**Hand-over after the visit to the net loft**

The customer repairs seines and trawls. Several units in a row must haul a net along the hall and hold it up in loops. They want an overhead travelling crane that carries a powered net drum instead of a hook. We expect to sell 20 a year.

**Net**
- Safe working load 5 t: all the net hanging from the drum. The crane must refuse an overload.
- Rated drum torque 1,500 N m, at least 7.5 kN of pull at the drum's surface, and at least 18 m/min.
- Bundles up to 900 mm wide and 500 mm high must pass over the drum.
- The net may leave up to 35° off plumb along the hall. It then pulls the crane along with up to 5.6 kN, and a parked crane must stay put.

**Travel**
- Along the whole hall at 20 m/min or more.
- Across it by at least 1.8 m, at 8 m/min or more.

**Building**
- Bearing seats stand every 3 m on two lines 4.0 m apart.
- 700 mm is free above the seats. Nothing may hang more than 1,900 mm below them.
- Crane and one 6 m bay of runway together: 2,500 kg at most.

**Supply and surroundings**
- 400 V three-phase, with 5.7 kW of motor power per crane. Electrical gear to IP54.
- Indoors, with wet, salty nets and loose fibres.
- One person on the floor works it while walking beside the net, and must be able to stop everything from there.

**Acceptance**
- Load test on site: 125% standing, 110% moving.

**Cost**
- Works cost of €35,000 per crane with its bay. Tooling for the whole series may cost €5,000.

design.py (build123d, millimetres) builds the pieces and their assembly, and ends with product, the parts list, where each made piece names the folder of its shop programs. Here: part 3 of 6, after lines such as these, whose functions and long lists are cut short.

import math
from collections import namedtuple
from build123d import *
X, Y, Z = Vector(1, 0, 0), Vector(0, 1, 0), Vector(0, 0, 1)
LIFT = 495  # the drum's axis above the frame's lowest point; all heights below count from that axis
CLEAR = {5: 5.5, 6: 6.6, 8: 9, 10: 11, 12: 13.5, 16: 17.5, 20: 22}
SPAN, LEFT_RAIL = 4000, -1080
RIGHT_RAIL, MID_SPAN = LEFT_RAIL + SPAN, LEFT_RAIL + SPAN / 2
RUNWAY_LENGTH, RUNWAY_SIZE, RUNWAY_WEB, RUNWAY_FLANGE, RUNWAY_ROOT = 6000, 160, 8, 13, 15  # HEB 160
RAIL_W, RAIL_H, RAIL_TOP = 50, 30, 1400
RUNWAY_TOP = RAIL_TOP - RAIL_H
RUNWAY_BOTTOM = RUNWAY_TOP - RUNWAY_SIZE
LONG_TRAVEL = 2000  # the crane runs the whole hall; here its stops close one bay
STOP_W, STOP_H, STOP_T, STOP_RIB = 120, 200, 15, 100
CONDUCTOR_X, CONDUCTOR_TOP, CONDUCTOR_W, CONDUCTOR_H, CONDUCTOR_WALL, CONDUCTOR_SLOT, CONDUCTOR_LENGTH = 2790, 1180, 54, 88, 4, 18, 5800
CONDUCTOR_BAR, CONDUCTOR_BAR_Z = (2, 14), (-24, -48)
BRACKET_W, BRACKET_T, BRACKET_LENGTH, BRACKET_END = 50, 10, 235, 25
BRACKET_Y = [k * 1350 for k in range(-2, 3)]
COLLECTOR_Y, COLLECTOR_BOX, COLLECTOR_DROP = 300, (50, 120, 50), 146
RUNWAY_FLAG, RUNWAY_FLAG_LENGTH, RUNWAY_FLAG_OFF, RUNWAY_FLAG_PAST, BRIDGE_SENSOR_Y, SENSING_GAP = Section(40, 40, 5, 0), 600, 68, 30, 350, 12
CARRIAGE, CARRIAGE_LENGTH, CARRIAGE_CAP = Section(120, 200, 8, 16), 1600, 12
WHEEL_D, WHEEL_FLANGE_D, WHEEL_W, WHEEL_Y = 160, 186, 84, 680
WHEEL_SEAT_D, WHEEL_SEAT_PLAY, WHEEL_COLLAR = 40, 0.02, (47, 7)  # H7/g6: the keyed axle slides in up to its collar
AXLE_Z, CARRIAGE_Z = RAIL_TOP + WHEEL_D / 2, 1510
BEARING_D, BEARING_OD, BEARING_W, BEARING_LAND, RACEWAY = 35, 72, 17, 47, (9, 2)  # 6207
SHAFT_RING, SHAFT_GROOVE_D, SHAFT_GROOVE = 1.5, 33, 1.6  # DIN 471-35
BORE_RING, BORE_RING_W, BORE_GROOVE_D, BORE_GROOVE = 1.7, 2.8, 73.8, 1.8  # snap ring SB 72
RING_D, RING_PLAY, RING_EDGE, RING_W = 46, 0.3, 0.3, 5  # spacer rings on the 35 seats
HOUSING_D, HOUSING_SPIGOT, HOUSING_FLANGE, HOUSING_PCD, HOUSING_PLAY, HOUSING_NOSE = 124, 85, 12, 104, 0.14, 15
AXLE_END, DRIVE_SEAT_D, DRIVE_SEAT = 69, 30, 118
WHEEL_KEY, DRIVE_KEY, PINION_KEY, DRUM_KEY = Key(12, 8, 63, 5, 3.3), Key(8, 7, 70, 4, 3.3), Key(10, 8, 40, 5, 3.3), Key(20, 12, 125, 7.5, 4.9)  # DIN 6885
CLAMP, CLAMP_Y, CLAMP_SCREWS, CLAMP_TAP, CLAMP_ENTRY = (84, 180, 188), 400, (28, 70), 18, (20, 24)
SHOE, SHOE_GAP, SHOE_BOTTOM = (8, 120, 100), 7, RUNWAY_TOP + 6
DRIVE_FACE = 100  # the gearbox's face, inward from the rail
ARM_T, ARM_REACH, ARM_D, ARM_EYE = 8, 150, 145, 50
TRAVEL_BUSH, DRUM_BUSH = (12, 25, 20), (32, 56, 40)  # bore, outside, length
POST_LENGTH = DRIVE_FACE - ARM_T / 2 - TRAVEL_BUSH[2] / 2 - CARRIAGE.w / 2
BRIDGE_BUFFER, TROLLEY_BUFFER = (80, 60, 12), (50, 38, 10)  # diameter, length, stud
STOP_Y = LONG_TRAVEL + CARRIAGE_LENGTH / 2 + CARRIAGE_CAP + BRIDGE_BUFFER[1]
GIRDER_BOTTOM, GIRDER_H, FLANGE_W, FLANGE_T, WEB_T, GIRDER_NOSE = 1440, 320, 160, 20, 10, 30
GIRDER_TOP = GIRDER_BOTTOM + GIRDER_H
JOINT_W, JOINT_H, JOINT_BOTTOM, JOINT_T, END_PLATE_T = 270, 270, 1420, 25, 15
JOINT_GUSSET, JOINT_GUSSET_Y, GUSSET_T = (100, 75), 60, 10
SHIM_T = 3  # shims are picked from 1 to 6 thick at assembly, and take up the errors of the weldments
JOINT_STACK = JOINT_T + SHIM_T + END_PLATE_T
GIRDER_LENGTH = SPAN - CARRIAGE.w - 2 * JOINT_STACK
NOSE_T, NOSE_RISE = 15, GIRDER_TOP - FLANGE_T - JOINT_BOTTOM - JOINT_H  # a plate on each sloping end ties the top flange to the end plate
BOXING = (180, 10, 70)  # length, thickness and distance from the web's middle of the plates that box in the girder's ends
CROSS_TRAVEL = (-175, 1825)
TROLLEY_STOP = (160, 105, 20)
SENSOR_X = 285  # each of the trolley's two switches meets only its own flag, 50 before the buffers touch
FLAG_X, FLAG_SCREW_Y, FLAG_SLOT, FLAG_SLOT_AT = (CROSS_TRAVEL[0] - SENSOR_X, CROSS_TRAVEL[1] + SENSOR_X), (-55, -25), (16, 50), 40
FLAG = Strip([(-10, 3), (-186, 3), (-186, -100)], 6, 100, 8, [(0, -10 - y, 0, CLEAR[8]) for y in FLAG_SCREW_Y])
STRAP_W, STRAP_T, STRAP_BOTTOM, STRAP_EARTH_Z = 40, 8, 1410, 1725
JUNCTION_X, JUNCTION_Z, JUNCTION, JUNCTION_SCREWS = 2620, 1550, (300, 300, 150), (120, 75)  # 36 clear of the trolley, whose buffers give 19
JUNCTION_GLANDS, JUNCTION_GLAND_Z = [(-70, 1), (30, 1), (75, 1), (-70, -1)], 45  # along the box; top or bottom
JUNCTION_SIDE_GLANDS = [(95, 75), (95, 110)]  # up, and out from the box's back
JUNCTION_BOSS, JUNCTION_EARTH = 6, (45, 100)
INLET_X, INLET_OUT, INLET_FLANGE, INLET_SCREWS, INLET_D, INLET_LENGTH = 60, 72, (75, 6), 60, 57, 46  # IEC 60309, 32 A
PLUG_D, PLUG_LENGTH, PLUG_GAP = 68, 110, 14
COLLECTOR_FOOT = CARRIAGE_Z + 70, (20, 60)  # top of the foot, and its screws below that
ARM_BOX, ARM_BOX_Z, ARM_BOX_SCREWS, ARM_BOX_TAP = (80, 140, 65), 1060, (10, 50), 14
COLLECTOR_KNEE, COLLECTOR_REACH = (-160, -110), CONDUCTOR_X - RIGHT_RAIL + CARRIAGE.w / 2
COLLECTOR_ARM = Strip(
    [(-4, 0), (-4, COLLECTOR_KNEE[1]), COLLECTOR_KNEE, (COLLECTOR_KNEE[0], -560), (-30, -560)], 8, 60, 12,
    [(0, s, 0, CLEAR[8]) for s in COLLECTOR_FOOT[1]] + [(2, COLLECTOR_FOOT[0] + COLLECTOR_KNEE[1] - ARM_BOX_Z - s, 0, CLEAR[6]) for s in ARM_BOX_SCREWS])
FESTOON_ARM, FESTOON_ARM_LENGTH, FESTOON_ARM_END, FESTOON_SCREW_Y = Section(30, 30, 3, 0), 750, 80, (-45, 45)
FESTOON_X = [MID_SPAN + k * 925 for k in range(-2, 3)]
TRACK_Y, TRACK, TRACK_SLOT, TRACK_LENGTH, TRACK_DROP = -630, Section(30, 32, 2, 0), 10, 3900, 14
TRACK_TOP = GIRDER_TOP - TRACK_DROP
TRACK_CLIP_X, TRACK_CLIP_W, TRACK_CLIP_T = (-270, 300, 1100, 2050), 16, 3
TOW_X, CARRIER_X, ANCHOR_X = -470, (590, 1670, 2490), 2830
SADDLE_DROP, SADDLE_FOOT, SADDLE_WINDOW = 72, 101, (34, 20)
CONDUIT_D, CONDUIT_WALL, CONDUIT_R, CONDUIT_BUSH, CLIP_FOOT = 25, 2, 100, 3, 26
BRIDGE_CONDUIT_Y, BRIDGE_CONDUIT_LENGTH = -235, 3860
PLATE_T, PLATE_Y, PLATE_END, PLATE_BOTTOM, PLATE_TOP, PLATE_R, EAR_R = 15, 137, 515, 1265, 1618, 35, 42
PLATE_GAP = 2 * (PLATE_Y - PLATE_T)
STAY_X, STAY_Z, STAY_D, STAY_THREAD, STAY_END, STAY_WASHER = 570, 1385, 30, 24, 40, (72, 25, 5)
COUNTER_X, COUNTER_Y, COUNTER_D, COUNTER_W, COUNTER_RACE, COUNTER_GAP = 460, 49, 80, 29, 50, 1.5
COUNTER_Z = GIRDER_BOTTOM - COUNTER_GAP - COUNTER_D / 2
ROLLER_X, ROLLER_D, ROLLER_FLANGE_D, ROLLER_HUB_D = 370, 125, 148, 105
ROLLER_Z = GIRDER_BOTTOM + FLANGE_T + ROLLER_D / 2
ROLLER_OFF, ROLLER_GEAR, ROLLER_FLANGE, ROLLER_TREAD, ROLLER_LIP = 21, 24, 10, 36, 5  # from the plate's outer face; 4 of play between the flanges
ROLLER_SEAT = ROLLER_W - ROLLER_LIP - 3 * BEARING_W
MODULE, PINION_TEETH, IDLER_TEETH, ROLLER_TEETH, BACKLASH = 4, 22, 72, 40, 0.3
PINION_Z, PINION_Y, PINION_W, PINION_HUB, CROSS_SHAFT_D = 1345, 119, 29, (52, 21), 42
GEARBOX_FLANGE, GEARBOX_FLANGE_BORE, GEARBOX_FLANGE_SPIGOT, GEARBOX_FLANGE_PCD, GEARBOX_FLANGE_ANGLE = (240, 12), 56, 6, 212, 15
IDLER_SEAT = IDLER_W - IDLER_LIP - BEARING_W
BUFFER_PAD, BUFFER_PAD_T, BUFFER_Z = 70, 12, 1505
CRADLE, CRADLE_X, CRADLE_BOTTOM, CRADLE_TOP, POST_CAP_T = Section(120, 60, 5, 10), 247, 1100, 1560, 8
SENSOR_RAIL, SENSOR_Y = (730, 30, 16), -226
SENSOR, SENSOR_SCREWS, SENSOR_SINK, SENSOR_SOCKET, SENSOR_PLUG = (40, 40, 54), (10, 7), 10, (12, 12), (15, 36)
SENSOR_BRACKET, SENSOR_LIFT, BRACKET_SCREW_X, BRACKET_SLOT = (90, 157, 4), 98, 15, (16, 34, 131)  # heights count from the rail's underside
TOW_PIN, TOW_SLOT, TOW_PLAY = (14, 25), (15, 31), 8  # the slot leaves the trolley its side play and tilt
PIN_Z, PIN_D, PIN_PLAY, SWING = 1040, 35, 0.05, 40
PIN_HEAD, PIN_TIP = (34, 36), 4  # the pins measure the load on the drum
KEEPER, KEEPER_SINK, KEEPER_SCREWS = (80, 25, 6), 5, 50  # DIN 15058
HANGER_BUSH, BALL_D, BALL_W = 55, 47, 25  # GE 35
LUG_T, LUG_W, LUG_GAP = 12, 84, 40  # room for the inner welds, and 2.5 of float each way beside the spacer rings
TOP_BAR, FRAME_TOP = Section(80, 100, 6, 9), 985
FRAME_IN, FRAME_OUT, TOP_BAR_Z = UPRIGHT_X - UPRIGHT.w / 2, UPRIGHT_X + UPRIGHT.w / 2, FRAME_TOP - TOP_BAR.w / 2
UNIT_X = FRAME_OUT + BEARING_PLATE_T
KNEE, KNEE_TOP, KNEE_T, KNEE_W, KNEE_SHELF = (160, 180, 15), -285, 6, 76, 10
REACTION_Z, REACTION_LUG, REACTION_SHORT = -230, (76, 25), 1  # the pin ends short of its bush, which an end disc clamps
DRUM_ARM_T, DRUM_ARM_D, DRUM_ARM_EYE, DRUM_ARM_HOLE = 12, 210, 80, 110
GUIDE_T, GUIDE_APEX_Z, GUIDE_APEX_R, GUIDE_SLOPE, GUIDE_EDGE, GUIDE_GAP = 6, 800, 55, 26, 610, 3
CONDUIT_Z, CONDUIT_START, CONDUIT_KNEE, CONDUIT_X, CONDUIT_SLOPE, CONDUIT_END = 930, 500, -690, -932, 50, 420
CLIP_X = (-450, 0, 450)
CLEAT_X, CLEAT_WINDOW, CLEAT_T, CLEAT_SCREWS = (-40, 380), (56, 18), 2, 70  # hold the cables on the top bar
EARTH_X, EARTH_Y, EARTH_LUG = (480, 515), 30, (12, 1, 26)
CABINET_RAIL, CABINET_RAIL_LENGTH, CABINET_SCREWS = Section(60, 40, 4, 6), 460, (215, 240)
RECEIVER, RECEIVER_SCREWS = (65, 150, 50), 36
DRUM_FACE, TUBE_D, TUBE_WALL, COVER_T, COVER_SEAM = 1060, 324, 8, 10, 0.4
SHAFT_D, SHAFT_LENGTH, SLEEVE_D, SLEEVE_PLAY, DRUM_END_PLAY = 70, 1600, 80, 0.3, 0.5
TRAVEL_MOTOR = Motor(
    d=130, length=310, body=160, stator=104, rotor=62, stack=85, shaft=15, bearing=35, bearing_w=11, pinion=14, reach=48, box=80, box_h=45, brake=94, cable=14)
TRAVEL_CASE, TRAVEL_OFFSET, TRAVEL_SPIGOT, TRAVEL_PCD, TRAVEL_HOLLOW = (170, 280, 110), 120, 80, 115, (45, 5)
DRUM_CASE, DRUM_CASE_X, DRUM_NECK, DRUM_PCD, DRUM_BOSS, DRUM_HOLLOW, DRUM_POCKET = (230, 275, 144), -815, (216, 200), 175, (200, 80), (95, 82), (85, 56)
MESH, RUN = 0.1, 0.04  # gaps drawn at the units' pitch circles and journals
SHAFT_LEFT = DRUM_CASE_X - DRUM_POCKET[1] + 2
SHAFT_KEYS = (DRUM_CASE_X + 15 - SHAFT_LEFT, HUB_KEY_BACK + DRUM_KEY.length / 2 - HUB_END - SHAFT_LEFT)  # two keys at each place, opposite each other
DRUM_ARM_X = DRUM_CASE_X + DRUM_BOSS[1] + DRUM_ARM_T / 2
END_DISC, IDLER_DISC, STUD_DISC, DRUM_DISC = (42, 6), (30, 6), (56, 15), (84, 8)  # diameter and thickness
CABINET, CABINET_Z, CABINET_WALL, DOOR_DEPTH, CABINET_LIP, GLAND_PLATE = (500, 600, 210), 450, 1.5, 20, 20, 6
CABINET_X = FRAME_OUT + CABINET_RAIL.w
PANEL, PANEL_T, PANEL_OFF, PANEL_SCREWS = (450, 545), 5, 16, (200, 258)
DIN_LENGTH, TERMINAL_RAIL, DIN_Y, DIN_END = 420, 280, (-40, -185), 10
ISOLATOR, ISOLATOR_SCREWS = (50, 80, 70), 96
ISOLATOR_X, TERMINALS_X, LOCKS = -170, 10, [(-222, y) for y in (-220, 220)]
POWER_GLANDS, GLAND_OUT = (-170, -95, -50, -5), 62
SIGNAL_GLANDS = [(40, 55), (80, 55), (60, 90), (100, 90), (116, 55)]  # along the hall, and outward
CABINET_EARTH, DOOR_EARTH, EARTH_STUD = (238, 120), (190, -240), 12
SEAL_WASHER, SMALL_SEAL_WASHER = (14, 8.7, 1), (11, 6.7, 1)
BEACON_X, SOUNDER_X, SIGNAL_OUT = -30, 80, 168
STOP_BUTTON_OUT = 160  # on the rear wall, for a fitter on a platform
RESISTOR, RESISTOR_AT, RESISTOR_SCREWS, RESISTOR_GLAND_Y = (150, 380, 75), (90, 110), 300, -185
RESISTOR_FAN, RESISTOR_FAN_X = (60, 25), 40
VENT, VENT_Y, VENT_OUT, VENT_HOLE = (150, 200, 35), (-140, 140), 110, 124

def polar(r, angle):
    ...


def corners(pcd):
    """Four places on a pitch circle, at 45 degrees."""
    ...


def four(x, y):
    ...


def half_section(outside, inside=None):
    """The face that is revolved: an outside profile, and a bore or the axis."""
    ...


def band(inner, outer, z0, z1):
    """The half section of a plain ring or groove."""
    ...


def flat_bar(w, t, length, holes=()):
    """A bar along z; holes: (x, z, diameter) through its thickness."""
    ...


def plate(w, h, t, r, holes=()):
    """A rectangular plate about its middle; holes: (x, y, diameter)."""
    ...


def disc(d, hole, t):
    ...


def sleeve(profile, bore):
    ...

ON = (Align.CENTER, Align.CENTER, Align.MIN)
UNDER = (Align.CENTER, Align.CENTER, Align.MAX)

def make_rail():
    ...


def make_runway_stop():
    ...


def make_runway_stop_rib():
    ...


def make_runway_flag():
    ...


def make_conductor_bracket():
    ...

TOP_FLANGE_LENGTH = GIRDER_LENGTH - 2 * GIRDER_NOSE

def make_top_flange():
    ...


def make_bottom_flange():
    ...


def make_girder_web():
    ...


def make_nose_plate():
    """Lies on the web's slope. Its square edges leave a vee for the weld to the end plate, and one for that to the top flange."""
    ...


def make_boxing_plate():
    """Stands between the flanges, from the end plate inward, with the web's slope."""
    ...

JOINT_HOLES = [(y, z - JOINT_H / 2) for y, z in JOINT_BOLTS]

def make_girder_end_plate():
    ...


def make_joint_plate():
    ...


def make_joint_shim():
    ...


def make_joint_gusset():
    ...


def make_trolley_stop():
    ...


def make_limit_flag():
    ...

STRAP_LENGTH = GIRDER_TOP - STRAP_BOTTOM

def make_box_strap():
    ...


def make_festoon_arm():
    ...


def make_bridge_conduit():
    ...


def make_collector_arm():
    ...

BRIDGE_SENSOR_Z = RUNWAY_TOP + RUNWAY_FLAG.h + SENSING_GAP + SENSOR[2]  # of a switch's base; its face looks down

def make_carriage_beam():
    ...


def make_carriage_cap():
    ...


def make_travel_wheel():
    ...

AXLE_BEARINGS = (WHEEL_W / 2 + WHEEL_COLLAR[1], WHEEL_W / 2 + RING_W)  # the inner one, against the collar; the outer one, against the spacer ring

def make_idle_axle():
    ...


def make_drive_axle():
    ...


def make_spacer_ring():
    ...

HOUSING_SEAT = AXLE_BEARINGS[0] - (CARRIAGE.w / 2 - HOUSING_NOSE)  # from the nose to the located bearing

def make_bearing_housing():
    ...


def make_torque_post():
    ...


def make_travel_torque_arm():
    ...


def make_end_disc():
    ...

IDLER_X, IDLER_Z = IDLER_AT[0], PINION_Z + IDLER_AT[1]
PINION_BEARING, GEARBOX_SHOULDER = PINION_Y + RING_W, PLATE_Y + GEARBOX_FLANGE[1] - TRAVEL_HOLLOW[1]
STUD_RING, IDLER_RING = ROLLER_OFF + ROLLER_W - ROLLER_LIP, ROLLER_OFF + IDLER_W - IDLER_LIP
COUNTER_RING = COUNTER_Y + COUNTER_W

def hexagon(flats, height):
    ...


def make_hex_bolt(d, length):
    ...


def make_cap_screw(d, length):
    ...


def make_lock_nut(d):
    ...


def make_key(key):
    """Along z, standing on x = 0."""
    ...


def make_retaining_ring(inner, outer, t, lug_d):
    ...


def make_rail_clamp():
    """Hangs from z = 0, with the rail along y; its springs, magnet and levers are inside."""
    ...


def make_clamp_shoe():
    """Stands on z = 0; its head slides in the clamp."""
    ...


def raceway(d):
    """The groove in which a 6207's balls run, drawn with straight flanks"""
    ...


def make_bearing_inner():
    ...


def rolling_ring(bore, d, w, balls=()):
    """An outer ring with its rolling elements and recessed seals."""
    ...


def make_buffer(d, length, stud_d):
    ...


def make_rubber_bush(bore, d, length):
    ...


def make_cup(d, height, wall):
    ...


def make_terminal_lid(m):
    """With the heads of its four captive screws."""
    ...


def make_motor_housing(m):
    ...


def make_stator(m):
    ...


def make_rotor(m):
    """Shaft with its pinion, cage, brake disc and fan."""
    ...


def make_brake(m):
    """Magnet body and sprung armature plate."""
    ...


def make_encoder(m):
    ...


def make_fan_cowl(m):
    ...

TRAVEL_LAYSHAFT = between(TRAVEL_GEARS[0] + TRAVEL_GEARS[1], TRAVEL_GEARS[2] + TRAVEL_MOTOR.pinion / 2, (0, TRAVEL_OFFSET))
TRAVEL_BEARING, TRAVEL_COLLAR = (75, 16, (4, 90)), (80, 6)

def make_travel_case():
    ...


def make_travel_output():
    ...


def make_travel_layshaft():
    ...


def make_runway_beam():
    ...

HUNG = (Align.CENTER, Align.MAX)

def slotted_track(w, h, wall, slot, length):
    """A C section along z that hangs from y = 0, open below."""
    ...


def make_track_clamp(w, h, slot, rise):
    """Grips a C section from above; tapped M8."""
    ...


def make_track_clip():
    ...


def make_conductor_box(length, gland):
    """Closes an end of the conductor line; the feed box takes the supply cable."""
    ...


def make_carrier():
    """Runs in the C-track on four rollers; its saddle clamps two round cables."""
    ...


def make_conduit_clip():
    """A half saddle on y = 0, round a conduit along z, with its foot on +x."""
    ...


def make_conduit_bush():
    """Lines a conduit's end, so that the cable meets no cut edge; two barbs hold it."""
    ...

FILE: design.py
def make_proximity_switch():
    """Its socket is below z = 0, its back toward -y; the head can be turned to look along y or z."""
    w, depth, h = SENSOR
    with BuildPart() as switch:
        with BuildSketch():
            RectangleRounded(w, depth, 3)
        extrude(amount=h)
        chamfer(switch.edges().group_by(Axis.Z)[-1], 2)
        Cylinder(SENSOR_SOCKET[0] / 2, SENSOR_SOCKET[1], align=UNDER)
        with Locations(*[Plane((s * SENSOR_SCREWS[0], depth / 2, SENSOR_SCREWS[1]), z_dir=Y) for s in (-1, 1)]):
            CounterBoreHole(CLEAR[5] / 2, 4.75, SENSOR_SINK)
    return switch.part


def make_sensor_plug():
    """Its mouth is at z = 0."""
    d, length = SENSOR_PLUG
    bore, depth = SENSOR_SOCKET[0] / 2, SENSOR_SOCKET[1] - 3
    return sleeve([(d / 2, 0), (d / 2, 14), (d / 2 - 1, 15), (d / 2 - 1, length - 10), (4, length)], [(bore, 0), (bore, depth), (0, depth), (0, length)])


INLET_HOLES = four(INLET_SCREWS / 2, INLET_SCREWS / 2)


def bayonet():
    """The lugs behind which the connector's ring locks, drawn all round"""
    return band(INLET_D - 2, INLET_D + 5, PLUG_GAP + 4, PLUG_GAP + 8)


def make_supply_inlet():
    with BuildPart() as inlet:
        add(plate(INLET_FLANGE[0], *INLET_FLANGE, 8, [(*p, CLEAR[5]) for p in INLET_HOLES]))
        Cylinder(INLET_D / 2, INLET_LENGTH, align=ON)
        Cylinder(INLET_D / 2 - 6, 20, align=UNDER)
        revolve(bayonet(), Axis.Z)
    return inlet.part


def make_supply_plug():
    """About the inlet's foot."""
    bore, end = INLET_D / 2, PLUG_GAP + PLUG_LENGTH
    outside = [(PLUG_D / 2, PLUG_GAP), (PLUG_D / 2, end - 60), (bore - 4, end - 30), (16, end - 24), (16, end - 6), (11, end)]
    with BuildPart() as plug:
        revolve(half_section(outside, [(bore, PLUG_GAP), (bore, INLET_LENGTH), (0, INLET_LENGTH), (0, end)]), Axis.Z)
        revolve(bayonet(), Axis.Z, mode=Mode.SUBTRACT)
    return plug.part


def make_arm_box():
    """A closed terminal box with its back on z = 0, and a gland at each end."""
    w, h, depth = ARM_BOX
    with BuildPart() as box:
        with BuildSketch():
            RectangleRounded(w, h, 8)
        extrude(amount=depth)
        chamfer(box.edges().group_by(Axis.Z)[-1], 2)
        with BuildSketch(Plane.XY.offset(depth - 15)):  # the lid's seam
            Rectangle(2 * w, 2 * h)
            RectangleRounded(w - 2, h - 2, 7, mode=Mode.SUBTRACT)
        extrude(amount=1, mode=Mode.SUBTRACT)
        with Locations(*[(*p, depth) for p in four(w / 2 - 10, h / 2 - 10)]):
            Cylinder(4, 2, align=ON)
        with Locations(*[Plane((0, s * h / 2, depth / 2 - 5), z_dir=s * Y) for s in (-1, 1)]):
            Cylinder(13, 24, align=ON)
        with Locations(*[(0, y) for y in ARM_BOX_SCREWS]):
            Cylinder(3, ARM_BOX_TAP, align=ON, mode=Mode.SUBTRACT)
    return box.part


def make_cable_cleat():
    """A saddle on z = 0, over cables that run along x."""
    w, h = CLEAT_WINDOW
    with BuildPart() as cleat:
        with BuildSketch(Plane.YZ):
            RectangleRounded(w + 2 * CLEAT_T, 2 * (h + CLEAT_T), 4 + CLEAT_T)
            Rectangle(CLEAT_SCREWS + 14, 2 * CLEAT_T)
            RectangleRounded(w, 2 * h, 4, mode=Mode.SUBTRACT)
            Rectangle(2 * w, 2 * h, align=HUNG, mode=Mode.SUBTRACT)
        extrude(amount=10, both=True)
        with Locations(*[(0, s * CLEAT_SCREWS / 2) for s in (-1, 1)]):
            Hole(CLEAR[6] / 2)
    return cleat.part


def make_earth_lug():
    """A ring on z = 0, with its barrel on +x."""
    d, t, length = EARTH_LUG
    with BuildPart() as lug:
        with BuildSketch():
            Circle(d / 2)
            Rectangle(length, 5, align=(Align.MIN, Align.CENTER))
            Circle(3.2, mode=Mode.SUBTRACT)
        extrude(amount=t)
        with Locations(Plane((length, 0, 3.5), z_dir=X)):
            Cylinder(3.2, 14, align=UNDER)
    return lug.part


# Bought: enclosures and switchgear, with their backs on z = 0

CABINET_TAPS = [(x, GLAND_OUT, 25) for x in POWER_GLANDS] + [(*p, 16) for p in SIGNAL_GLANDS] + [(x, SIGNAL_OUT, 22) for x in (BEACON_X, SOUNDER_X)]
RESISTOR_HOLES = [RESISTOR_AT[0] + s * RESISTOR_SCREWS / 2 for s in (-1, 1)]
DOOR_HINGES = (-220, 220)


def shell(w, h, depth, wall, r=4):
    """A sheet steel box, open toward +z."""
    with BuildPart() as box:
        with BuildSketch():
            RectangleRounded(w, h, r)
        extrude(amount=depth)
        offset(amount=-wall, openings=box.faces().sort_by(Axis.Z)[-1])
    return box.part


def make_cabinet():
    w, h, depth = CABINET
    with BuildPart() as cabinet:
        add(shell(w, h, depth, CABINET_WALL))
        with BuildSketch(Plane.XY.offset(depth)):
            RectangleRounded(w, h, 4)
            Rectangle(w - 2 * CABINET_LIP, h - 2 * CABINET_LIP, mode=Mode.SUBTRACT)
        extrude(amount=-CABINET_WALL)
        with Locations((-40, GLAND_PLATE / 2 - h / 2, 115)):
            Box(350, GLAND_PLATE, 160)
        with Locations((GLAND_PLATE / 2 - w / 2, RESISTOR_GLAND_Y, RESISTOR_AT[1])):
            Box(GLAND_PLATE, 36, 36)
        with Locations((w / 2 - GLAND_PLATE / 2, 0, STOP_BUTTON_OUT)):
            Box(GLAND_PLATE, 36, 36)
        with Locations(Plane((w / 2, 0, STOP_BUTTON_OUT), z_dir=X)):
            Hole(11, GLAND_PLATE)
        with Locations(*four(*PANEL_SCREWS)):
            Cylinder(8, PANEL_OFF, align=ON)
        with Locations(*[(*p, PANEL_OFF) for p in four(*PANEL_SCREWS)]):
            Hole(4, PANEL_OFF - CABINET_WALL)
        with Locations(CABINET_EARTH):
            Cylinder(3, 2 * EARTH_STUD)  # earth stud, inside and outside
        with Locations(*four(*CABINET_SCREWS)):
            Hole(CLEAR[8] / 2, 2)
        for x, z, d in CABINET_TAPS:
            with Locations(Plane((x, -h / 2, z), z_dir=-Y)):
                Hole(d / 2, GLAND_PLATE)
        for y, d in [(RESISTOR_GLAND_Y, 16), *[(y, CLEAR[6]) for y in RESISTOR_HOLES]]:
            with Locations(Plane((-w / 2, y, RESISTOR_AT[1]), z_dir=-X)):
                Hole(d / 2, GLAND_PLATE)
        with Locations(*[(w / 2, y, VENT_OUT) for y in VENT_Y]):
            Box(10, VENT_HOLE, VENT_HOLE, mode=Mode.SUBTRACT)
    return cabinet.part


def make_cabinet_door():
    """Its outer face on z = 0, its rim toward +z."""
    w, h, _ = CABINET
    with BuildPart() as door:
        add(shell(w - 4, h - 4, DOOR_DEPTH, 2))
        with Locations(*[(x, -y) for x, y in (*LOCKS, (ISOLATOR_X, DIN_Y[1]))]):
            Hole(11, 3)
        with Locations(*[Plane((w / 2 - 1, y, DOOR_DEPTH - 6), z_dir=Y) for y in DOOR_HINGES]):
            Cylinder(6, 50)
        with Locations((DOOR_EARTH[0], -DOOR_EARTH[1])):
            Cylinder(3, EARTH_STUD, align=ON)
    return door.part


def make_door_lock():
    with BuildPart() as lock:
        revolve(half_section([(11, -18), (11, 0), (14, 0), (14, 3), (12, 5)]), Axis.Z)
        with Locations((0, 0, 5)):
            Box(4, 14, 6, mode=Mode.SUBTRACT)
    return lock.part


def make_isolator_plate():
    with BuildPart() as part:
        with BuildSketch():
            RectangleRounded(66, 66, 8)
        extrude(amount=8)
        Cylinder(11, 10, align=UNDER)
    return part.part


def make_isolator_nut():
    with BuildPart() as nut:
        add(hexagon(30, 6))
        Hole(11)
    return nut.part


def make_isolator_switch(spindle):
    w, h, depth = ISOLATOR
    with BuildPart() as switch:
        Box(w, h, depth - 18, align=ON)
        Box(w, h / 2, depth, align=ON)
        Box(w / 2, ISOLATOR_SCREWS + 14, 3, align=ON)
        with Locations(*[(0, s * ISOLATOR_SCREWS / 2) for s in (-1, 1)]):
            Hole(CLEAR[5] / 2, 4)
        with Locations((0, 0, depth - 18)), GridLocations(w / 3, 0.75 * h, 3, 2):
            Cylinder(2.5, 6, mode=Mode.SUBTRACT)
        Box(6, 6, depth + spindle, align=ON)
    return switch.part


def make_isolator_handle():
    with BuildPart() as handle:
        Cylinder(22, 10, align=ON)
        with BuildSketch():
            SlotOverall(58, 14, rotation=90)
        extrude(amount=26)
    return handle.part


def make_gland(thread, cable):
    with BuildPart() as gland:
        add(hexagon(thread + 4, 5))
        revolve(half_section([(thread / 2, -8), (thread / 2, 8), (thread / 2 + 2, 8), (thread / 2 + 2, 20), (cable / 2 + 3, 26)]), Axis.Z)
        Hole(cable / 2 + 0.3)
    return gland.part


def make_beacon():
    with BuildPart() as beacon:
        revolve(half_section([(11, -12), (11, 0), (34, 0), (34, 16), (31, 16), (28, 70)]), Axis.Z)
        fillet(beacon.edges().group_by(Axis.Z)[-1], 12)
    return beacon.part


def make_sounder():
    with BuildPart() as sounder:
        revolve(half_section([(11, -12), (11, 0), (30, 0), (30, 44)]), Axis.Z)
        fillet(sounder.edges().group_by(Axis.Z)[-1], 5)
        for d in (12, 26, 40):
            revolve(band(d - 6, d, 41, 44), Axis.Z, mode=Mode.SUBTRACT)
    return sounder.part


def make_stop_button():
    with BuildPart() as button:
        revolve(half_section([(10, -45), (10, -12), (11, -12), (11, 0), (16, 0), (16, 22), (30, 26), (30, 42)]), Axis.Z)
        fillet(button.edges().group_by(Axis.Z)[-1], 10)
    return button.part


def make_resistor_housing():
    w, h, depth = RESISTOR
    with BuildPart() as housing:
        Box(w, h, depth, align=ON)
        fillet(housing.edges().filter_by(Axis.Y).group_by(Axis.Z)[-1], 5)
        with Locations((0, 0, 2)):
            Box(w - 4, h - 4, depth - 4, align=ON, mode=Mode.SUBTRACT)
        with Locations(*[(x, 0, depth / 2) for x in (-56, -42, -28, 28, 42, 56)]):
            Box(6, h, depth - 24, mode=Mode.SUBTRACT)
        with Locations(*[(0, s * RESISTOR_SCREWS / 2) for s in (-1, 1)]):
            Cylinder(8, 18, align=ON)
            Cylinder(3, 17, align=ON, mode=Mode.SUBTRACT)
        with Locations(Plane((0, -h / 2, depth - 21), z_dir=-Y)):
            Cone(20, 9, 30, align=ON)
    return housing.part


def make_resistor_element():
    with BuildPart() as element:
        Box(80, RESISTOR_SCREWS + 20, 8, align=ON)
        with Locations(*[(x, 0, 0) for x in range(-36, 37, 12)]):
            Box(4, RESISTOR_SCREWS + 20, 36, align=ON)
    return element.part


def make_resistor_fan():
    w, depth = RESISTOR_FAN
    with BuildPart() as fan:
        add(plate(w, w, depth, 4, [(0, 0, w - 4)]))
        Cylinder(w / 5, depth, align=ON)
        with Locations((0, 0, depth / 2)), PolarLocations(w / 3, 5):
            Box(w / 3 - 1, w / 4, 2, rotation=(30, 0, 0))
    return fan.part


def make_vent(fan):
    w, h, depth = VENT
    with BuildPart() as vent:
        with BuildSketch():
            RectangleRounded(w, h, 6)
        extrude(amount=depth)
        chamfer(vent.edges().group_by(Axis.Z)[-1], 5)
        Box(VENT_HOLE, VENT_HOLE, fan + 6, align=UNDER)
        with Locations((0, 0, depth - 8)):
            Cylinder(VENT_HOLE / 2 - 5, depth + fan, align=UNDER, mode=Mode.SUBTRACT)
        with Locations(*[(0, y, depth) for y in range(-75, 76, 15)]):
            Box(w - 30, 7, 20, mode=Mode.SUBTRACT)
        if fan:
            with Locations((0, 0, -fan / 2)):
                Cylinder(22, fan - 6)
                with PolarLocations(38, 5):
                    Box(42, 22, 2, rotation=(30, 0, 0))
    return vent.part


def make_inverter(w, h, depth):
    with BuildPart() as inverter:
        Box(w, h, depth, align=ON)
        chamfer(inverter.edges().filter_by(Axis.Y).group_by(Axis.Z)[-1], 6)
        Box(w / 2, h + 32, 3, align=ON)
        with Locations(*[(0, s * (h / 2 + 8)) for s in (-1, 1)]):
            Hole(CLEAR[5] / 2, 4)
        with Locations(*[(x * w / 9, 0, 22) for x in range(-3, 4)]):
            Box(w / 16, h, 34, mode=Mode.SUBTRACT)  # heat sink
        with Locations((0, h / 5, depth)):
            Box(w / 2, h / 4, 4, mode=Mode.SUBTRACT)  # display
    return inverter.part


def din_section():
    """Top-hat rail 35 x 7.5 to EN 60715, across x."""
    with BuildSketch(Plane.YZ) as sketch:
        half = [(13.5, 0), (13.5, 6.5), (17.5, 6.5), (17.5, 7.5), (12.5, 7.5), (12.5, 1)]
        Polygon(*half, *[(-y, z) for y, z in half[::-1]], align=None)
    return sketch.sketch


def make_din_rail(length):
    with BuildPart() as rail:
        extrude(din_section(), length / 2, both=True)
        with Locations(*[(s * (length / 2 - DIN_END), 0) for s in (-1, 1)]):
            Hole(CLEAR[5] / 2)
    return rail.part


def make_din_device(w, h, depth, poles):
    """A device whose foot clips round the flanges of a top-hat rail."""
    with BuildPart() as device:
        with BuildSketch(Plane.YZ):
            half = [(13.6, 3), (h / 2, 3), (h / 2, depth - 18), (h / 4, depth - 18), (h / 4, depth)]
            Polygon(*half, *[(-y, z) for y, z in half[::-1]], (-13.6, 6.5), (-17.5, 6.5), (-17.5, 7.5), (17.5, 7.5), (17.5, 6.5), (13.6, 6.5), align=None)
        extrude(amount=w / 2, both=True)
        with Locations((0, 0, depth - 18)), GridLocations(w / poles, 0.75 * h, poles, 2):
            Cylinder(2.5, 6, mode=Mode.SUBTRACT)
    return device.part


JUNCTION_TAPS = [(s * (TERMINAL_RAIL / 2 - DIN_END), 0) for s in (-1, 1)]
INLET_SEAT = Plane((-INLET_X, -JUNCTION[1] / 2, INLET_OUT), x_dir=X, z_dir=-Y)


def make_junction_box():
    w, h, depth = JUNCTION
    with BuildPart() as box:
        add(shell(w, h, depth - 4, GLAND_PLATE, 10))
        with Locations(*four(w / 2 - 12, h / 2 - 12)):
            Cylinder(9, depth - 4, align=ON)
        with Locations(*[(*p, depth - 4) for p in four(w / 2 - 12, h / 2 - 12)]):
            Hole(3, 16)
        with Locations(*four(*JUNCTION_SCREWS)):
            Hole(CLEAR[8] / 2, GLAND_PLATE)
        with Locations(*[(*p, GLAND_PLATE + JUNCTION_BOSS) for p in JUNCTION_TAPS]):
            Cylinder(7, JUNCTION_BOSS, align=UNDER)
            Hole(2.5, 9)
        with Locations(Plane((-JUNCTION_EARTH[0], h / 2, JUNCTION_EARTH[1]), z_dir=Y)):
            Cylinder(3, EARTH_STUD, align=ON)
        with Locations(*[Plane((-x, s * h / 2, JUNCTION_GLAND_Z), z_dir=Y * s) for x, s in JUNCTION_GLANDS]):
            Hole(12.5, GLAND_PLATE)
        with Locations(*[Plane((-w / 2, *p), z_dir=-X) for p in JUNCTION_SIDE_GLANDS]):
            Hole(8, GLAND_PLATE)
        with Locations(INLET_SEAT):
            Hole(INLET_D / 2 - 5, GLAND_PLATE)
            with Locations(*INLET_HOLES):
                Hole(2.5, GLAND_PLATE)
    return box.part


def make_receiver():
    """Hangs by the tab at its top."""
    w, h, depth = RECEIVER
    with BuildPart() as receiver:
        with BuildSketch():
            with Locations((0, -TOP_BAR.w / 2 - h / 2)):
                RectangleRounded(w, h, 8)
        extrude(amount=depth)
        with BuildSketch():
            with Locations((0, 15)):
                RectangleRounded(w - 6, TOP_BAR.w, 5, align=HUNG)
        extrude(amount=4)
        with Locations(*[(s * RECEIVER_SCREWS / 2, 0) for s in (-1, 1)]):
            Hole(CLEAR[6] / 2)
        with Locations((0, -TOP_BAR.w / 2 - h / 2 + 10, 0)):
            Box(w / 3, h / 2, 4, mode=Mode.SUBTRACT)
    return receiver.part


# Places


def at(x, y, z, up=Z, ref=None):
    """A place whose z axis lies along up, and whose x axis along ref."""
    return Plane((x, y, z + LIFT), x_dir=ref, z_dir=up).location


def along(places, *offsets):
    """Each place, shifted along its own axis by each offset."""
    return [p * Pos(0, 0, z) for p in places for z in offsets]


def pattern(places, points, z=0):
    return [p * Pos(x, y, z) for p in places for x, y in points]


def meshed(phase, teeth, way, mate):
    """The angle of a tooth of the gear that meshes, toward way, with a gear that has a tooth at phase."""
    return way + 180 + ((way - phase) * teeth + 180) / mate


def toward(angle):
    x, z = polar(1, angle)
    return Vector(x, 0, z)


FLIP = Rot(180, 0, 0)
BOTH = (-1, 1)
SIDES = [(LEFT_RAIL, 1), (RIGHT_RAIL, -1)]  # each rail, and the way inward from it

if __name__ == "__main__":
    # Runway and bridge
    conductor = at(CONDUCTOR_X, 0, CONDUCTOR_TOP, Y, -X)
    conductor_rise = RUNWAY_BOTTOM - BRACKET_T - CONDUCTOR_TOP
    axles = [at(x, k * WHEEL_Y, AXLE_Z, s * X, -s * Y) for x, s in SIDES for k in BOTH]
    idle_axles, drive_axles = axles[::2], axles[1::2]
    axle_ends = [a * turn for a in axles for turn in (Pos(), FLIP)]  # inward, then outward
    axle_bearings = [p * Pos(0, 0, AXLE_BEARINGS[k % 2]) for k, p in enumerate(axle_ends)]
    clamps = [at(x, CLAMP_Y, CARRIAGE_Z + CARRIAGE.h / 2 - CARRIAGE.wall, Z, X) for x, _ in SIDES]
    shoes = [at(x + k * (RAIL_W / 2 + SHOE_GAP + SHOE[0] / 2), CLAMP_Y, SHOE_BOTTOM, Z, X) for x, _ in SIDES for k in BOTH]
    joints = [at(x + s * CARRIAGE.w / 2, 0, JOINT_BOTTOM + JOINT_H / 2, s * X, s * Y) for x, s in SIDES]
    noses = [at(MID_SPAN + k * (GIRDER_LENGTH - GIRDER_NOSE) / 2, 0, GIRDER_TOP - FLANGE_T - NOSE_RISE / 2, (k * NOSE_RISE, 0, GIRDER_NOSE), Y) for k in BOTH]
    caps = [at(x, k * CARRIAGE_LENGTH / 2, CARRIAGE_Z, k * Y, -k * X) for x, _ in SIDES for k in BOTH]
    torque_arms = [at(x + s * (DRIVE_FACE - ARM_T), WHEEL_Y, AXLE_Z, s * X, -Y) for x, s in SIDES]
    eyes = pattern(torque_arms, [(ARM_REACH, 0)], ARM_T / 2)
    flags = [at(x, 0, GIRDER_TOP, Z, Y) for x in FLAG_X]
    track = at(0, TRACK_Y, TRACK_TOP, X, Y)
    bridge_clips = [at(x, BRIDGE_CONDUIT_Y, GIRDER_TOP, X, -Y) for x in FESTOON_X]
    junction = at(JUNCTION_X, FLANGE_W / 2 + STRAP_T, JUNCTION_Z, Y, -X)
    lid_holes = four(JUNCTION[0] / 2 - 12, JUNCTION[1] / 2 - 12)
    collector_foot = RIGHT_RAIL - CARRIAGE.w / 2
    inlet = junction * INLET_SEAT.location
    side_glands = [junction * Plane((-JUNCTION[0] / 2, *p), z_dir=-X).location for p in JUNCTION_SIDE_GLANDS]
    arm_box = at(collector_foot + COLLECTOR_KNEE[0] - COLLECTOR_ARM.t / 2, COLLECTOR_Y, ARM_BOX_Z, -X, -Y)
    flag_start = BRIDGE_SENSOR_Y + LONG_TRAVEL + RUNWAY_FLAG_PAST

    # Trolley
    plates = [at(0, s * (PLATE_Y - PLATE_T), PINION_Z, s * Y, -s * X) for s in BOTH]
    gearbox_flange = plates[0] * Pos(0, 0, PLATE_T)
    trolley_drive = gearbox_flange * Pos(0, 0, GEARBOX_FLANGE[1])
    cross_shaft, cross_shaft_tail = at(0, 0, PINION_Z, -Y, X), at(0, 0, PINION_Z, Y, X)
    pinions = [at(0, s * PINION_Y, PINION_Z, -s * Y, X) for s in BOTH]
    housings = [*along(axle_ends, CARRIAGE.w / 2 - HOUSING_NOSE), cross_shaft_tail * Pos(0, 0, PLATE_Y - HOUSING_NOSE)]
    to_idler = [math.degrees(math.atan2(IDLER_Z - PINION_Z, k * IDLER_X)) for k in BOTH]
    to_wheel = [math.degrees(math.atan2(ROLLER_Z - IDLER_Z, k * (ROLLER_X - IDLER_X))) for k in BOTH]
    idler_phase = [meshed(0, PINION_TEETH, way, IDLER_TEETH) for way in to_idler]
    wheel_phase = [meshed(phase, IDLER_TEETH, way, ROLLER_TEETH) for phase, way in zip(idler_phase, to_wheel)]
    idlers = [at(k * IDLER_X, s * PLATE_Y, IDLER_Z, -s * Y, toward(phase)) for s in BOTH for k, phase in zip(BOTH, idler_phase)]
    studs = [at(k * ROLLER_X, s * PLATE_Y, ROLLER_Z, -s * Y, toward(phase)) for s in BOTH for k, phase in zip(BOTH, wheel_phase)]

    stays = [at(k * STAY_X, s * PLATE_Y, STAY_Z, s * Y) for s in BOTH for k in BOTH]
    buffer_pads = [at(k * PLATE_END, s * (PLATE_Y - PLATE_T / 2), BUFFER_Z, k * X, Y) for s in BOTH for k in BOTH]
    posts = [(k * CRADLE_X, s) for s in BOTH for k in BOTH]
    cradle_z, sensor_z = CRADLE_BOTTOM + CRADLE.w / 2, CRADLE_TOP + POST_CAP_T
    sensor_brackets = [at(k * SENSOR_X, SENSOR_Y - SENSOR_RAIL[1] / 2, sensor_z, -Y, X) for k in BOTH]
    sensors = [  # on the trolley, then on the right carriage
        *[at(k * SENSOR_X, SENSOR_Y + (SENSOR[1] - SENSOR_RAIL[1]) / 2, sensor_z + SENSOR_LIFT, Z, X) for k in BOTH],
        *[at(RIGHT_RAIL + (CARRIAGE.w + SENSOR[1]) / 2, k * BRIDGE_SENSOR_Y, BRIDGE_SENSOR_Z, -Z, Y) for k in BOTH]]
    sensor_screws = [p * Plane((k * SENSOR_SCREWS[0], SENSOR[1] / 2 - SENSOR_SINK, SENSOR_SCREWS[1]), z_dir=Y).location for p in sensors for k in BOTH]
    counters = [at(k * COUNTER_X, 0, COUNTER_Z, s * Y) for k in BOTH for s in BOTH]
    tow_pins = [at(TOW_X, TRACK_Y, TRACK_TOP - SADDLE_FOOT, -Z), at(CONDUCTOR_X, COLLECTOR_Y, CONDUCTOR_TOP - COLLECTOR_DROP, -Z)]
    hanger_tubes = [at(k * STAY_X, -PLATE_GAP / 2, STAY_Z, Y, Z) for k in BOTH]
    swing_eyes = [at(k * STAY_X, 0, PIN_Z, X, Y) for k in BOTH]
    pins = along(swing_eyes, LUG_GAP / 2 + LUG_T)
    plugs = [*[p * FLIP * Pos(0, 0, 3) for p in sensors], *along(pins, 2 * KEEPER[2] + PIN_HEAD[1] + 3)]

    # Gearmotors: left carriage, right carriage, trolley; then the drum's
    gearboxes = [*along(drive_axles, DRIVE_FACE), trolley_drive]
    motors = pattern(gearboxes, [(0, TRAVEL_OFFSET)], TRAVEL_CASE[2])
    hollow_ends = along(gearboxes, TRAVEL_CASE[2] + TRAVEL_HOLLOW[1])
    drum_gearbox = at(DRUM_CASE_X, 0, 0, -X, -Y)
    drum_motor = at(DRUM_CASE_X, 0, DRUM_NECK[1], Z, -X)
    drum_arm = at(DRUM_ARM_X - DRUM_ARM_T / 2, 0, 0, X, -Z)
    drum_eye = at(DRUM_ARM_X, 0, REACTION_Z, -X, Y)
    shaft_ends = [*hollow_ends, drum_eye * Pos(0, 0, DRUM_BUSH[2] / 2)]

    # Frame and drum
    drum = at(0, 0, 0, X, -Y)
    diamonds = [at(k * FRAME_OUT, 0, 0, k * X, Y + Z) for k in BOTH]
    unit_rings = [at(k * UNIT_X, 0, 0, k * X, -Y) for k in BOTH]
    guides = [at(k * (DRUM_FACE / 2 + GUIDE_T), 0, 0, -k * X, -k * Y) for k in BOTH]
    frame_clips = [at(x, -TOP_BAR.h / 2, CONDUIT_Z, X, Z) for x in CLIP_X]
    conduit_y = -(TOP_BAR.h + CONDUIT_D) / 2
    conduit_ends = [
        at(MID_SPAN + k * BRIDGE_CONDUIT_LENGTH / 2, BRIDGE_CONDUIT_Y, GIRDER_TOP - CONDUIT_D / 2, k * X) for k in BOTH
    ] + [at(CONDUIT_START, conduit_y, CONDUIT_Z, X), at(CONDUIT_X, conduit_y, CONDUIT_END, -Z)]
    cleats = [at(x, 0, FRAME_TOP) for x in CLEAT_X]
    earth_lugs = [
        at(JUNCTION_X + JUNCTION_SCREWS[0], FLANGE_W / 2 + STRAP_T, STRAP_EARTH_Z, Y, -X), at(CRADLE_X, -SENSOR_Y, sensor_z),
        *[at(x, EARTH_Y, FRAME_TOP, Z, Y) for x in EARTH_X]]
    receiver = at(0, TOP_BAR.h / 2, TOP_BAR_Z, Y, -X)
    knee_run, knee_fall = KNEE[0] - KNEE[2], KNEE[1] - KNEE[2]

    # Cabinet
    cabinet = at(CABINET_X, 0, CABINET_Z, X, Y)
    panel = cabinet * Pos(0, 0, PANEL_OFF + PANEL_T)
    door = cabinet * Pos(0, 0, CABINET[2] + DOOR_DEPTH)
    underside = lambda x, out: cabinet * Plane((x, -CABINET[1] / 2, out), x_dir=X, z_dir=-Y).location
    front_wall = lambda y, inset=0: cabinet * Plane((inset - CABINET[0] / 2, y, RESISTOR_AT[1]), x_dir=Z, z_dir=-X).location
    vents = [cabinet * Plane((CABINET[0] / 2, y, VENT_OUT), x_dir=-Z, z_dir=X).location for y in VENT_Y]
    BREAKER, CONTACTOR, RELAY, SUPPLY, RECTIFIER = (54, 90, 72, 3), (45, 80, 90, 3), (22.5, 100, 110, 1), (60, 110, 110, 2), (22.5, 80, 70, 1)
    CONTROLLER, TERMINALS = (90, 100, 75, 12), (240, 90, 70, 40)
    BREAKER_X, CONTACTOR_X, RELAY_X, SUPPLY_X, CONTROLLER_X, RECTIFIER_X = -163, -110, -73, -28, 52, (114, 142, 170)
    terminal_rails = [panel * Pos(TERMINALS_X, DIN_Y[1]), junction * Pos(0, 0, GLAND_PLATE + JUNCTION_BOSS)]
    spindle = CABINET[2] + DOOR_DEPTH - 10 - PANEL_OFF - PANEL_T - ISOLATOR[2]

    def copies_of(piece, places):
        return [p * piece for p in places]

    m6x10, m6x12, m6x20, m8x16 = make_cap_screw(6, 10), make_cap_screw(6, 12), make_cap_screw(6, 20), make_cap_screw(8, 16)
    m8x20, m10x25, m16x35, m16x40 = make_hex_bolt(8, 20), make_hex_bolt(10, 25), make_hex_bolt(16, 35), make_hex_bolt(16, 40)
    junction_screws, cabinet_screws = pattern([junction], four(*JUNCTION_SCREWS), GLAND_PLATE), pattern([cabinet], four(*CABINET_SCREWS), CABINET_WALL)
    resistor_screws = [front_wall(y, CABINET_WALL) * FLIP for y in RESISTOR_HOLES]
    clip_feet = [p * Plane((CLIP_FOOT, 6, 0), z_dir=Y).location for p in bridge_clips + frame_clips]
    bearings = [
        *axle_bearings, *along(studs, ROLLER_OFF + ROLLER_SEAT, ROLLER_OFF + ROLLER_SEAT + 2 * BEARING_W), *along(idlers, ROLLER_OFF + IDLER_SEAT),
        cross_shaft_tail * Pos(0, 0, PINION_BEARING)]
    shaft_rings = [
        *along(axle_bearings, BEARING_W), *along(studs, STUD_RING), *along(idlers, IDLER_RING), *along(counters, COUNTER_RING), cross_shaft * Pos(0, 0, PINION_Y),
        cross_shaft_tail * Pos(0, 0, PINION_BEARING + BEARING_W)]
    bore_rings = [
        *along(studs, ROLLER_OFF + ROLLER_SEAT - BORE_RING), *along(idlers, ROLLER_OFF + IDLER_SEAT - BORE_RING), *along(housings[:8:2], HOUSING_SEAT - BORE_RING)]
    spacer_rings = [*along(axle_ends[1::2], WHEEL_W / 2), cross_shaft_tail * Pos(0, 0, PINION_Y), *along(swing_eyes, -BALL_W / 2 - RING_W, BALL_W / 2)]
    drum_keys = [drum * Pos(0, 0, SHAFT_LEFT + z) * Rot(0, 0, a) * Pos(SHAFT_D / 2 - DRUM_KEY.sunk, 0) for z in SHAFT_KEYS for a in (0, 180)]
    motor_bearings = lambda m: (2, m.body - 2 - m.bearing_w)

    assembly = Compound(children=[
        *copies_of(make_runway_beam(), [at(x, 0, RUNWAY_TOP - RUNWAY_SIZE / 2, Y, X) for x, _ in SIDES]),  # Runway beam
        *copies_of(make_rail(), [at(x, -STOP_Y, RAIL_TOP - RAIL_H / 2, Y, X) for x, _ in SIDES]),  # Rail
        *copies_of(make_runway_stop(), [at(x, k * STOP_Y, RUNWAY_TOP + STOP_H / 2, k * Y, X) for x, _ in SIDES for k in BOTH]),  # Runway stop
        *copies_of(make_runway_stop_rib(), [at(x - k * STOP_T / 2, k * (STOP_Y + STOP_T), RUNWAY_TOP, k * X, k * Y) for x, _ in SIDES for k in BOTH]),  # Runway stop rib
        *copies_of(make_runway_flag(), [at(RIGHT_RAIL + RUNWAY_FLAG_OFF, y, RUNWAY_TOP + RUNWAY_FLAG.h, Y, X) for y in (-flag_start, flag_start - RUNWAY_FLAG_LENGTH)]),  # Runway flag
        *copies_of(make_conductor_bracket(), [at(CONDUCTOR_X - BRACKET_END + BRACKET_LENGTH / 2, y, RUNWAY_BOTTOM - BRACKET_T, Z, X) for y in BRACKET_Y]),  # Conductor bracket
        conductor * slotted_track(CONDUCTOR_W, CONDUCTOR_H, CONDUCTOR_WALL, CONDUCTOR_SLOT, CONDUCTOR_LENGTH),  # Conductor housing-1
        *copies_of(flat_bar(*CONDUCTOR_BAR, CONDUCTOR_LENGTH), pattern([conductor], [(k * (CONDUCTOR_W / 2 - CONDUCTOR_WALL - CONDUCTOR_BAR[0] / 2), y) for k in BOTH for y in CONDUCTOR_BAR_Z], -CONDUCTOR_LENGTH / 2)),  # Conductor bar
        *copies_of(make_track_clamp(CONDUCTOR_W, CONDUCTOR_H, CONDUCTOR_SLOT, conductor_rise), along([conductor], *BRACKET_Y)),  # Conductor clamp
        *copies_of(m8x20, [at(CONDUCTOR_X, y, RUNWAY_BOTTOM) for y in BRACKET_Y]),  # Conductor screw, thread lock
        at(CONDUCTOR_X, CONDUCTOR_LENGTH / 2, CONDUCTOR_TOP, Y, -X) * make_conductor_box(80, True),  # Feed box-1
        at(CONDUCTOR_X, -CONDUCTOR_LENGTH / 2, CONDUCTOR_TOP, -Y, X) * make_conductor_box(15, False),  # Conductor end cap-1

        at(MID_SPAN - GIRDER_LENGTH / 2, 0, GIRDER_BOTTOM + FLANGE_T / 2, X, Y) * make_bottom_flange(),  # Bottom flange-1
        at(MID_SPAN, WEB_T / 2, GIRDER_BOTTOM + FLANGE_T, -Y, X) * make_girder_web(),  # Girder web-1
        at(MID_SPAN - TOP_FLANGE_LENGTH / 2, 0, GIRDER_TOP - FLANGE_T / 2, X, Y) * make_top_flange(),  # Top flange-1
        *copies_of(make_girder_end_plate(), along(joints, JOINT_T + SHIM_T)),  # Girder end plate
        *copies_of(make_nose_plate(), noses),  # Nose plate
        *copies_of(make_boxing_plate(), [at(MID_SPAN + k * GIRDER_LENGTH / 2, s * BOXING[2] - k * BOXING[1] / 2, GIRDER_BOTTOM + FLANGE_T, k * Y, -k * X) for k in BOTH for s in BOTH]),  # Boxing plate
        *copies_of(make_trolley_stop(), [at(end + k * (PLATE_END + BUFFER_PAD_T + TROLLEY_BUFFER[1]) + (k - s) * TROLLEY_STOP[2] / 2, s * WEB_T / 2, GIRDER_BOTTOM + FLANGE_T, s * X, s * Y) for s in BOTH for k, end in zip(BOTH, CROSS_TRAVEL)]),  # Trolley stop
        *copies_of(make_box_strap(), [at(JUNCTION_X + k * JUNCTION_SCREWS[0], FLANGE_W / 2, STRAP_BOTTOM + STRAP_LENGTH / 2, Y, -X) for k in BOTH]),  # Box strap
        *copies_of(make_carriage_beam(), [at(x, -CARRIAGE_LENGTH / 2, CARRIAGE_Z, Y, -X) for x, _ in SIDES]),  # Carriage beam
        *copies_of(make_carriage_cap(), caps),  # Carriage cap
        *copies_of(make_buffer(*BRIDGE_BUFFER), along(caps, CARRIAGE_CAP)),  # Bridge buffer
        *copies_of(make_joint_plate(), joints),  # Joint plate
        *copies_of(make_joint_gusset(), [at(x + s * CARRIAGE.w / 2, k * JOINT_GUSSET_Y - s * GUSSET_T / 2, CARRIAGE_Z + CARRIAGE.h / 2, s * Y, -s * X) for x, s in SIDES for k in BOTH]),  # Joint gusset
        *copies_of(make_joint_shim(), along(joints, JOINT_T)),  # Joint shim
        *copies_of(disc(30, 17, 3), pattern(joints, JOINT_HOLES, JOINT_STACK)),  # Joint washer
        *copies_of(m16x40, pattern(joints, JOINT_HOLES, JOINT_STACK + 3)),  # Joint bolt, thread lock
        *copies_of(make_rail_clamp(), clamps),  # Rail clamp
        *copies_of(make_clamp_shoe(), shoes),  # Clamp shoe
        *copies_of(m10x25, pattern(clamps, four(*CLAMP_SCREWS), CARRIAGE.wall)),  # Clamp screw, thread lock
        *copies_of(make_travel_wheel(), along(axles, -WHEEL_W / 2)),  # Travel wheel
        *copies_of(make_idle_axle(), idle_axles),  # Idle axle
        *copies_of(make_drive_axle(), drive_axles),  # Drive axle
        *copies_of(make_key(WHEEL_KEY), pattern(axles, [(WHEEL_SEAT_D / 2 - WHEEL_KEY.sunk, 0)])),  # Wheel key
        *copies_of(make_bearing_housing(), housings),  # Bearing housing
        *copies_of(m8x20, pattern(housings, corners(HOUSING_PCD), HOUSING_NOSE + HOUSING_FLANGE)),  # Housing screw, thread lock
        *copies_of(make_bearing_inner(), bearings),  # Bearing inner ring
        *copies_of(rolling_ring(BEARING_LAND + RUN, BEARING_OD, BEARING_W, raceway(BEARING_LAND + RUN)), bearings),  # Bearing outer ring
        *copies_of(make_retaining_ring(SHAFT_GROOVE_D, 41, SHAFT_RING, 41), shaft_rings),  # Shaft ring
        *copies_of(make_spacer_ring(), spacer_rings),  # Spacer ring
        *copies_of(make_torque_post(), along(eyes, -TRAVEL_BUSH[2] / 2 - POST_LENGTH)),  # Torque post
        *copies_of(make_travel_torque_arm(), torque_arms),  # Travel torque arm
        *copies_of(m8x20, [p * FLIP for p in pattern(torque_arms, corners(TRAVEL_PCD))]),  # Travel arm screw, thread lock
        *copies_of(make_rubber_bush(*TRAVEL_BUSH), eyes),  # Travel arm bush
        *copies_of(make_hex_bolt(12, 40), along(eyes, TRAVEL_BUSH[2] / 2)),  # Travel arm bolt, thread lock

        *copies_of(make_travel_case(), gearboxes),  # Travel gearbox
        *copies_of(make_travel_output(), gearboxes),  # Travel gearbox output
        *copies_of(make_travel_layshaft(), pattern(gearboxes, [TRAVEL_LAYSHAFT])),  # Travel layshaft
        *copies_of(rolling_ring(TRAVEL_HOLLOW[0] + RUN, *TRAVEL_BEARING[:2]), along(gearboxes, *TRAVEL_BEARING[2])),  # Travel gearbox bearing
        *copies_of(make_motor_housing(TRAVEL_MOTOR), motors),  # Travel motor housing
        *copies_of(make_terminal_lid(TRAVEL_MOTOR), motors),  # Travel terminal lid
        *copies_of(make_stator(TRAVEL_MOTOR), motors),  # Travel stator
        *copies_of(make_rotor(TRAVEL_MOTOR), motors),  # Travel rotor
        *copies_of(rolling_ring(TRAVEL_MOTOR.shaft + RUN, TRAVEL_MOTOR.bearing, TRAVEL_MOTOR.bearing_w), along(motors, *motor_bearings(TRAVEL_MOTOR))),  # Travel motor bearing
        *copies_of(make_brake(TRAVEL_MOTOR), motors),  # Travel brake
        *copies_of(make_encoder(TRAVEL_MOTOR), motors),  # Travel encoder
        *copies_of(make_fan_cowl(TRAVEL_MOTOR), motors),  # Travel fan cowl
        *copies_of(make_key(DRIVE_KEY), pattern(gearboxes, [(DRIVE_SEAT_D / 2 - DRIVE_KEY.sunk, 0)], DRIVE_SEAT / 2 - TRAVEL_HOLLOW[1])),  # Drive key
        *copies_of(make_end_disc(), shaft_ends),  # End disc
        *copies_of(m10x25, along(hollow_ends, END_DISC[1])),  # Travel end screw, thread lock
        *copies_of(make_cup(TRAVEL_COLLAR[0], 28, 2), along(gearboxes, TRAVEL_CASE[2])),  # Travel shaft cover

        *copies_of(make_limit_flag(), flags),  # Limit flag
        *copies_of(m8x20, pattern(flags, [(y, 0) for y in FLAG_SCREW_Y], FLAG.t)),  # Flag screw, thread lock
        *copies_of(make_festoon_arm(), [at(x, FESTOON_ARM_END, GIRDER_TOP, -Y, X) for x in FESTOON_X]),  # Festoon arm
        *copies_of(m8x16, [at(x, y, GIRDER_TOP + FESTOON_ARM.wall) for y in (*FESTOON_SCREW_Y, TRACK_Y) for x in FESTOON_X]),  # Festoon screw, thread lock
        track * Pos(0, 0, MID_SPAN) * slotted_track(*TRACK[:3], TRACK_SLOT, TRACK_LENGTH),  # Festoon track-1
        *copies_of(make_track_clamp(*TRACK[:2], TRACK_SLOT, TRACK_DROP), along([track], *FESTOON_X)),  # Track clamp
        *copies_of(make_track_clip(), along([track], *TRACK_CLIP_X)),  # Track clip
        *copies_of(make_carrier(), along([track], *CARRIER_X)),  # Cable carrier
        track * Pos(0, 0, TOW_X) * make_carrier(),  # Tow carrier-1
        *copies_of(disc(TOW_PIN[0], 8.4, TOW_PIN[1]), tow_pins),  # Tow pin
        *copies_of(make_hex_bolt(8, 35), along(tow_pins, TOW_PIN[1])),  # Tow pin screw, thread lock
        track * Pos(0, 0, ANCHOR_X) * make_carrier(),  # Cable anchor-1
        at(MID_SPAN - BRIDGE_CONDUIT_LENGTH / 2, BRIDGE_CONDUIT_Y, GIRDER_TOP - CONDUIT_D / 2, X) * make_bridge_conduit(),  # Bridge conduit-1
        *copies_of(make_conduit_bush(), conduit_ends),  # Conduit bush
        *copies_of(make_conduit_clip(), bridge_clips + frame_clips),  # Conduit clip
        *copies_of(m6x20, clip_feet[:5]),  # Clip bolt
        *copies_of(make_lock_nut(6), [p * FLIP for p in along(clip_feet[:5], -6 - FESTOON_ARM.wall)]),  # Clip nut
        *copies_of(m6x12, clip_feet[5:]),  # Clip screw, thread lock
        junction * make_junction_box(),  # Junction box-1
        *copies_of(disc(*SEAL_WASHER), junction_screws + cabinet_screws),  # Sealing washer
        *copies_of(m8x16, along(junction_screws, SEAL_WASHER[2])),  # Junction box screw, thread lock
        junction * Pos(0, 0, JUNCTION[2] - 4) * plate(*JUNCTION[:2], 4, 10, [(*p, CLEAR[6]) for p in lid_holes]),  # Junction box lid-1
        *copies_of(m6x12, pattern([junction], lid_holes, JUNCTION[2])),  # Lid screw
        inlet * make_supply_inlet(),  # Supply inlet-1
        *copies_of(make_cap_screw(5, 12), pattern([inlet], INLET_HOLES, INLET_FLANGE[1])),  # Inlet screw
        inlet * make_supply_plug(),  # Supply plug-1
        at(collector_foot, COLLECTOR_Y, COLLECTOR_FOOT[0], Z, X) * make_collector_arm(),  # Collector arm-1
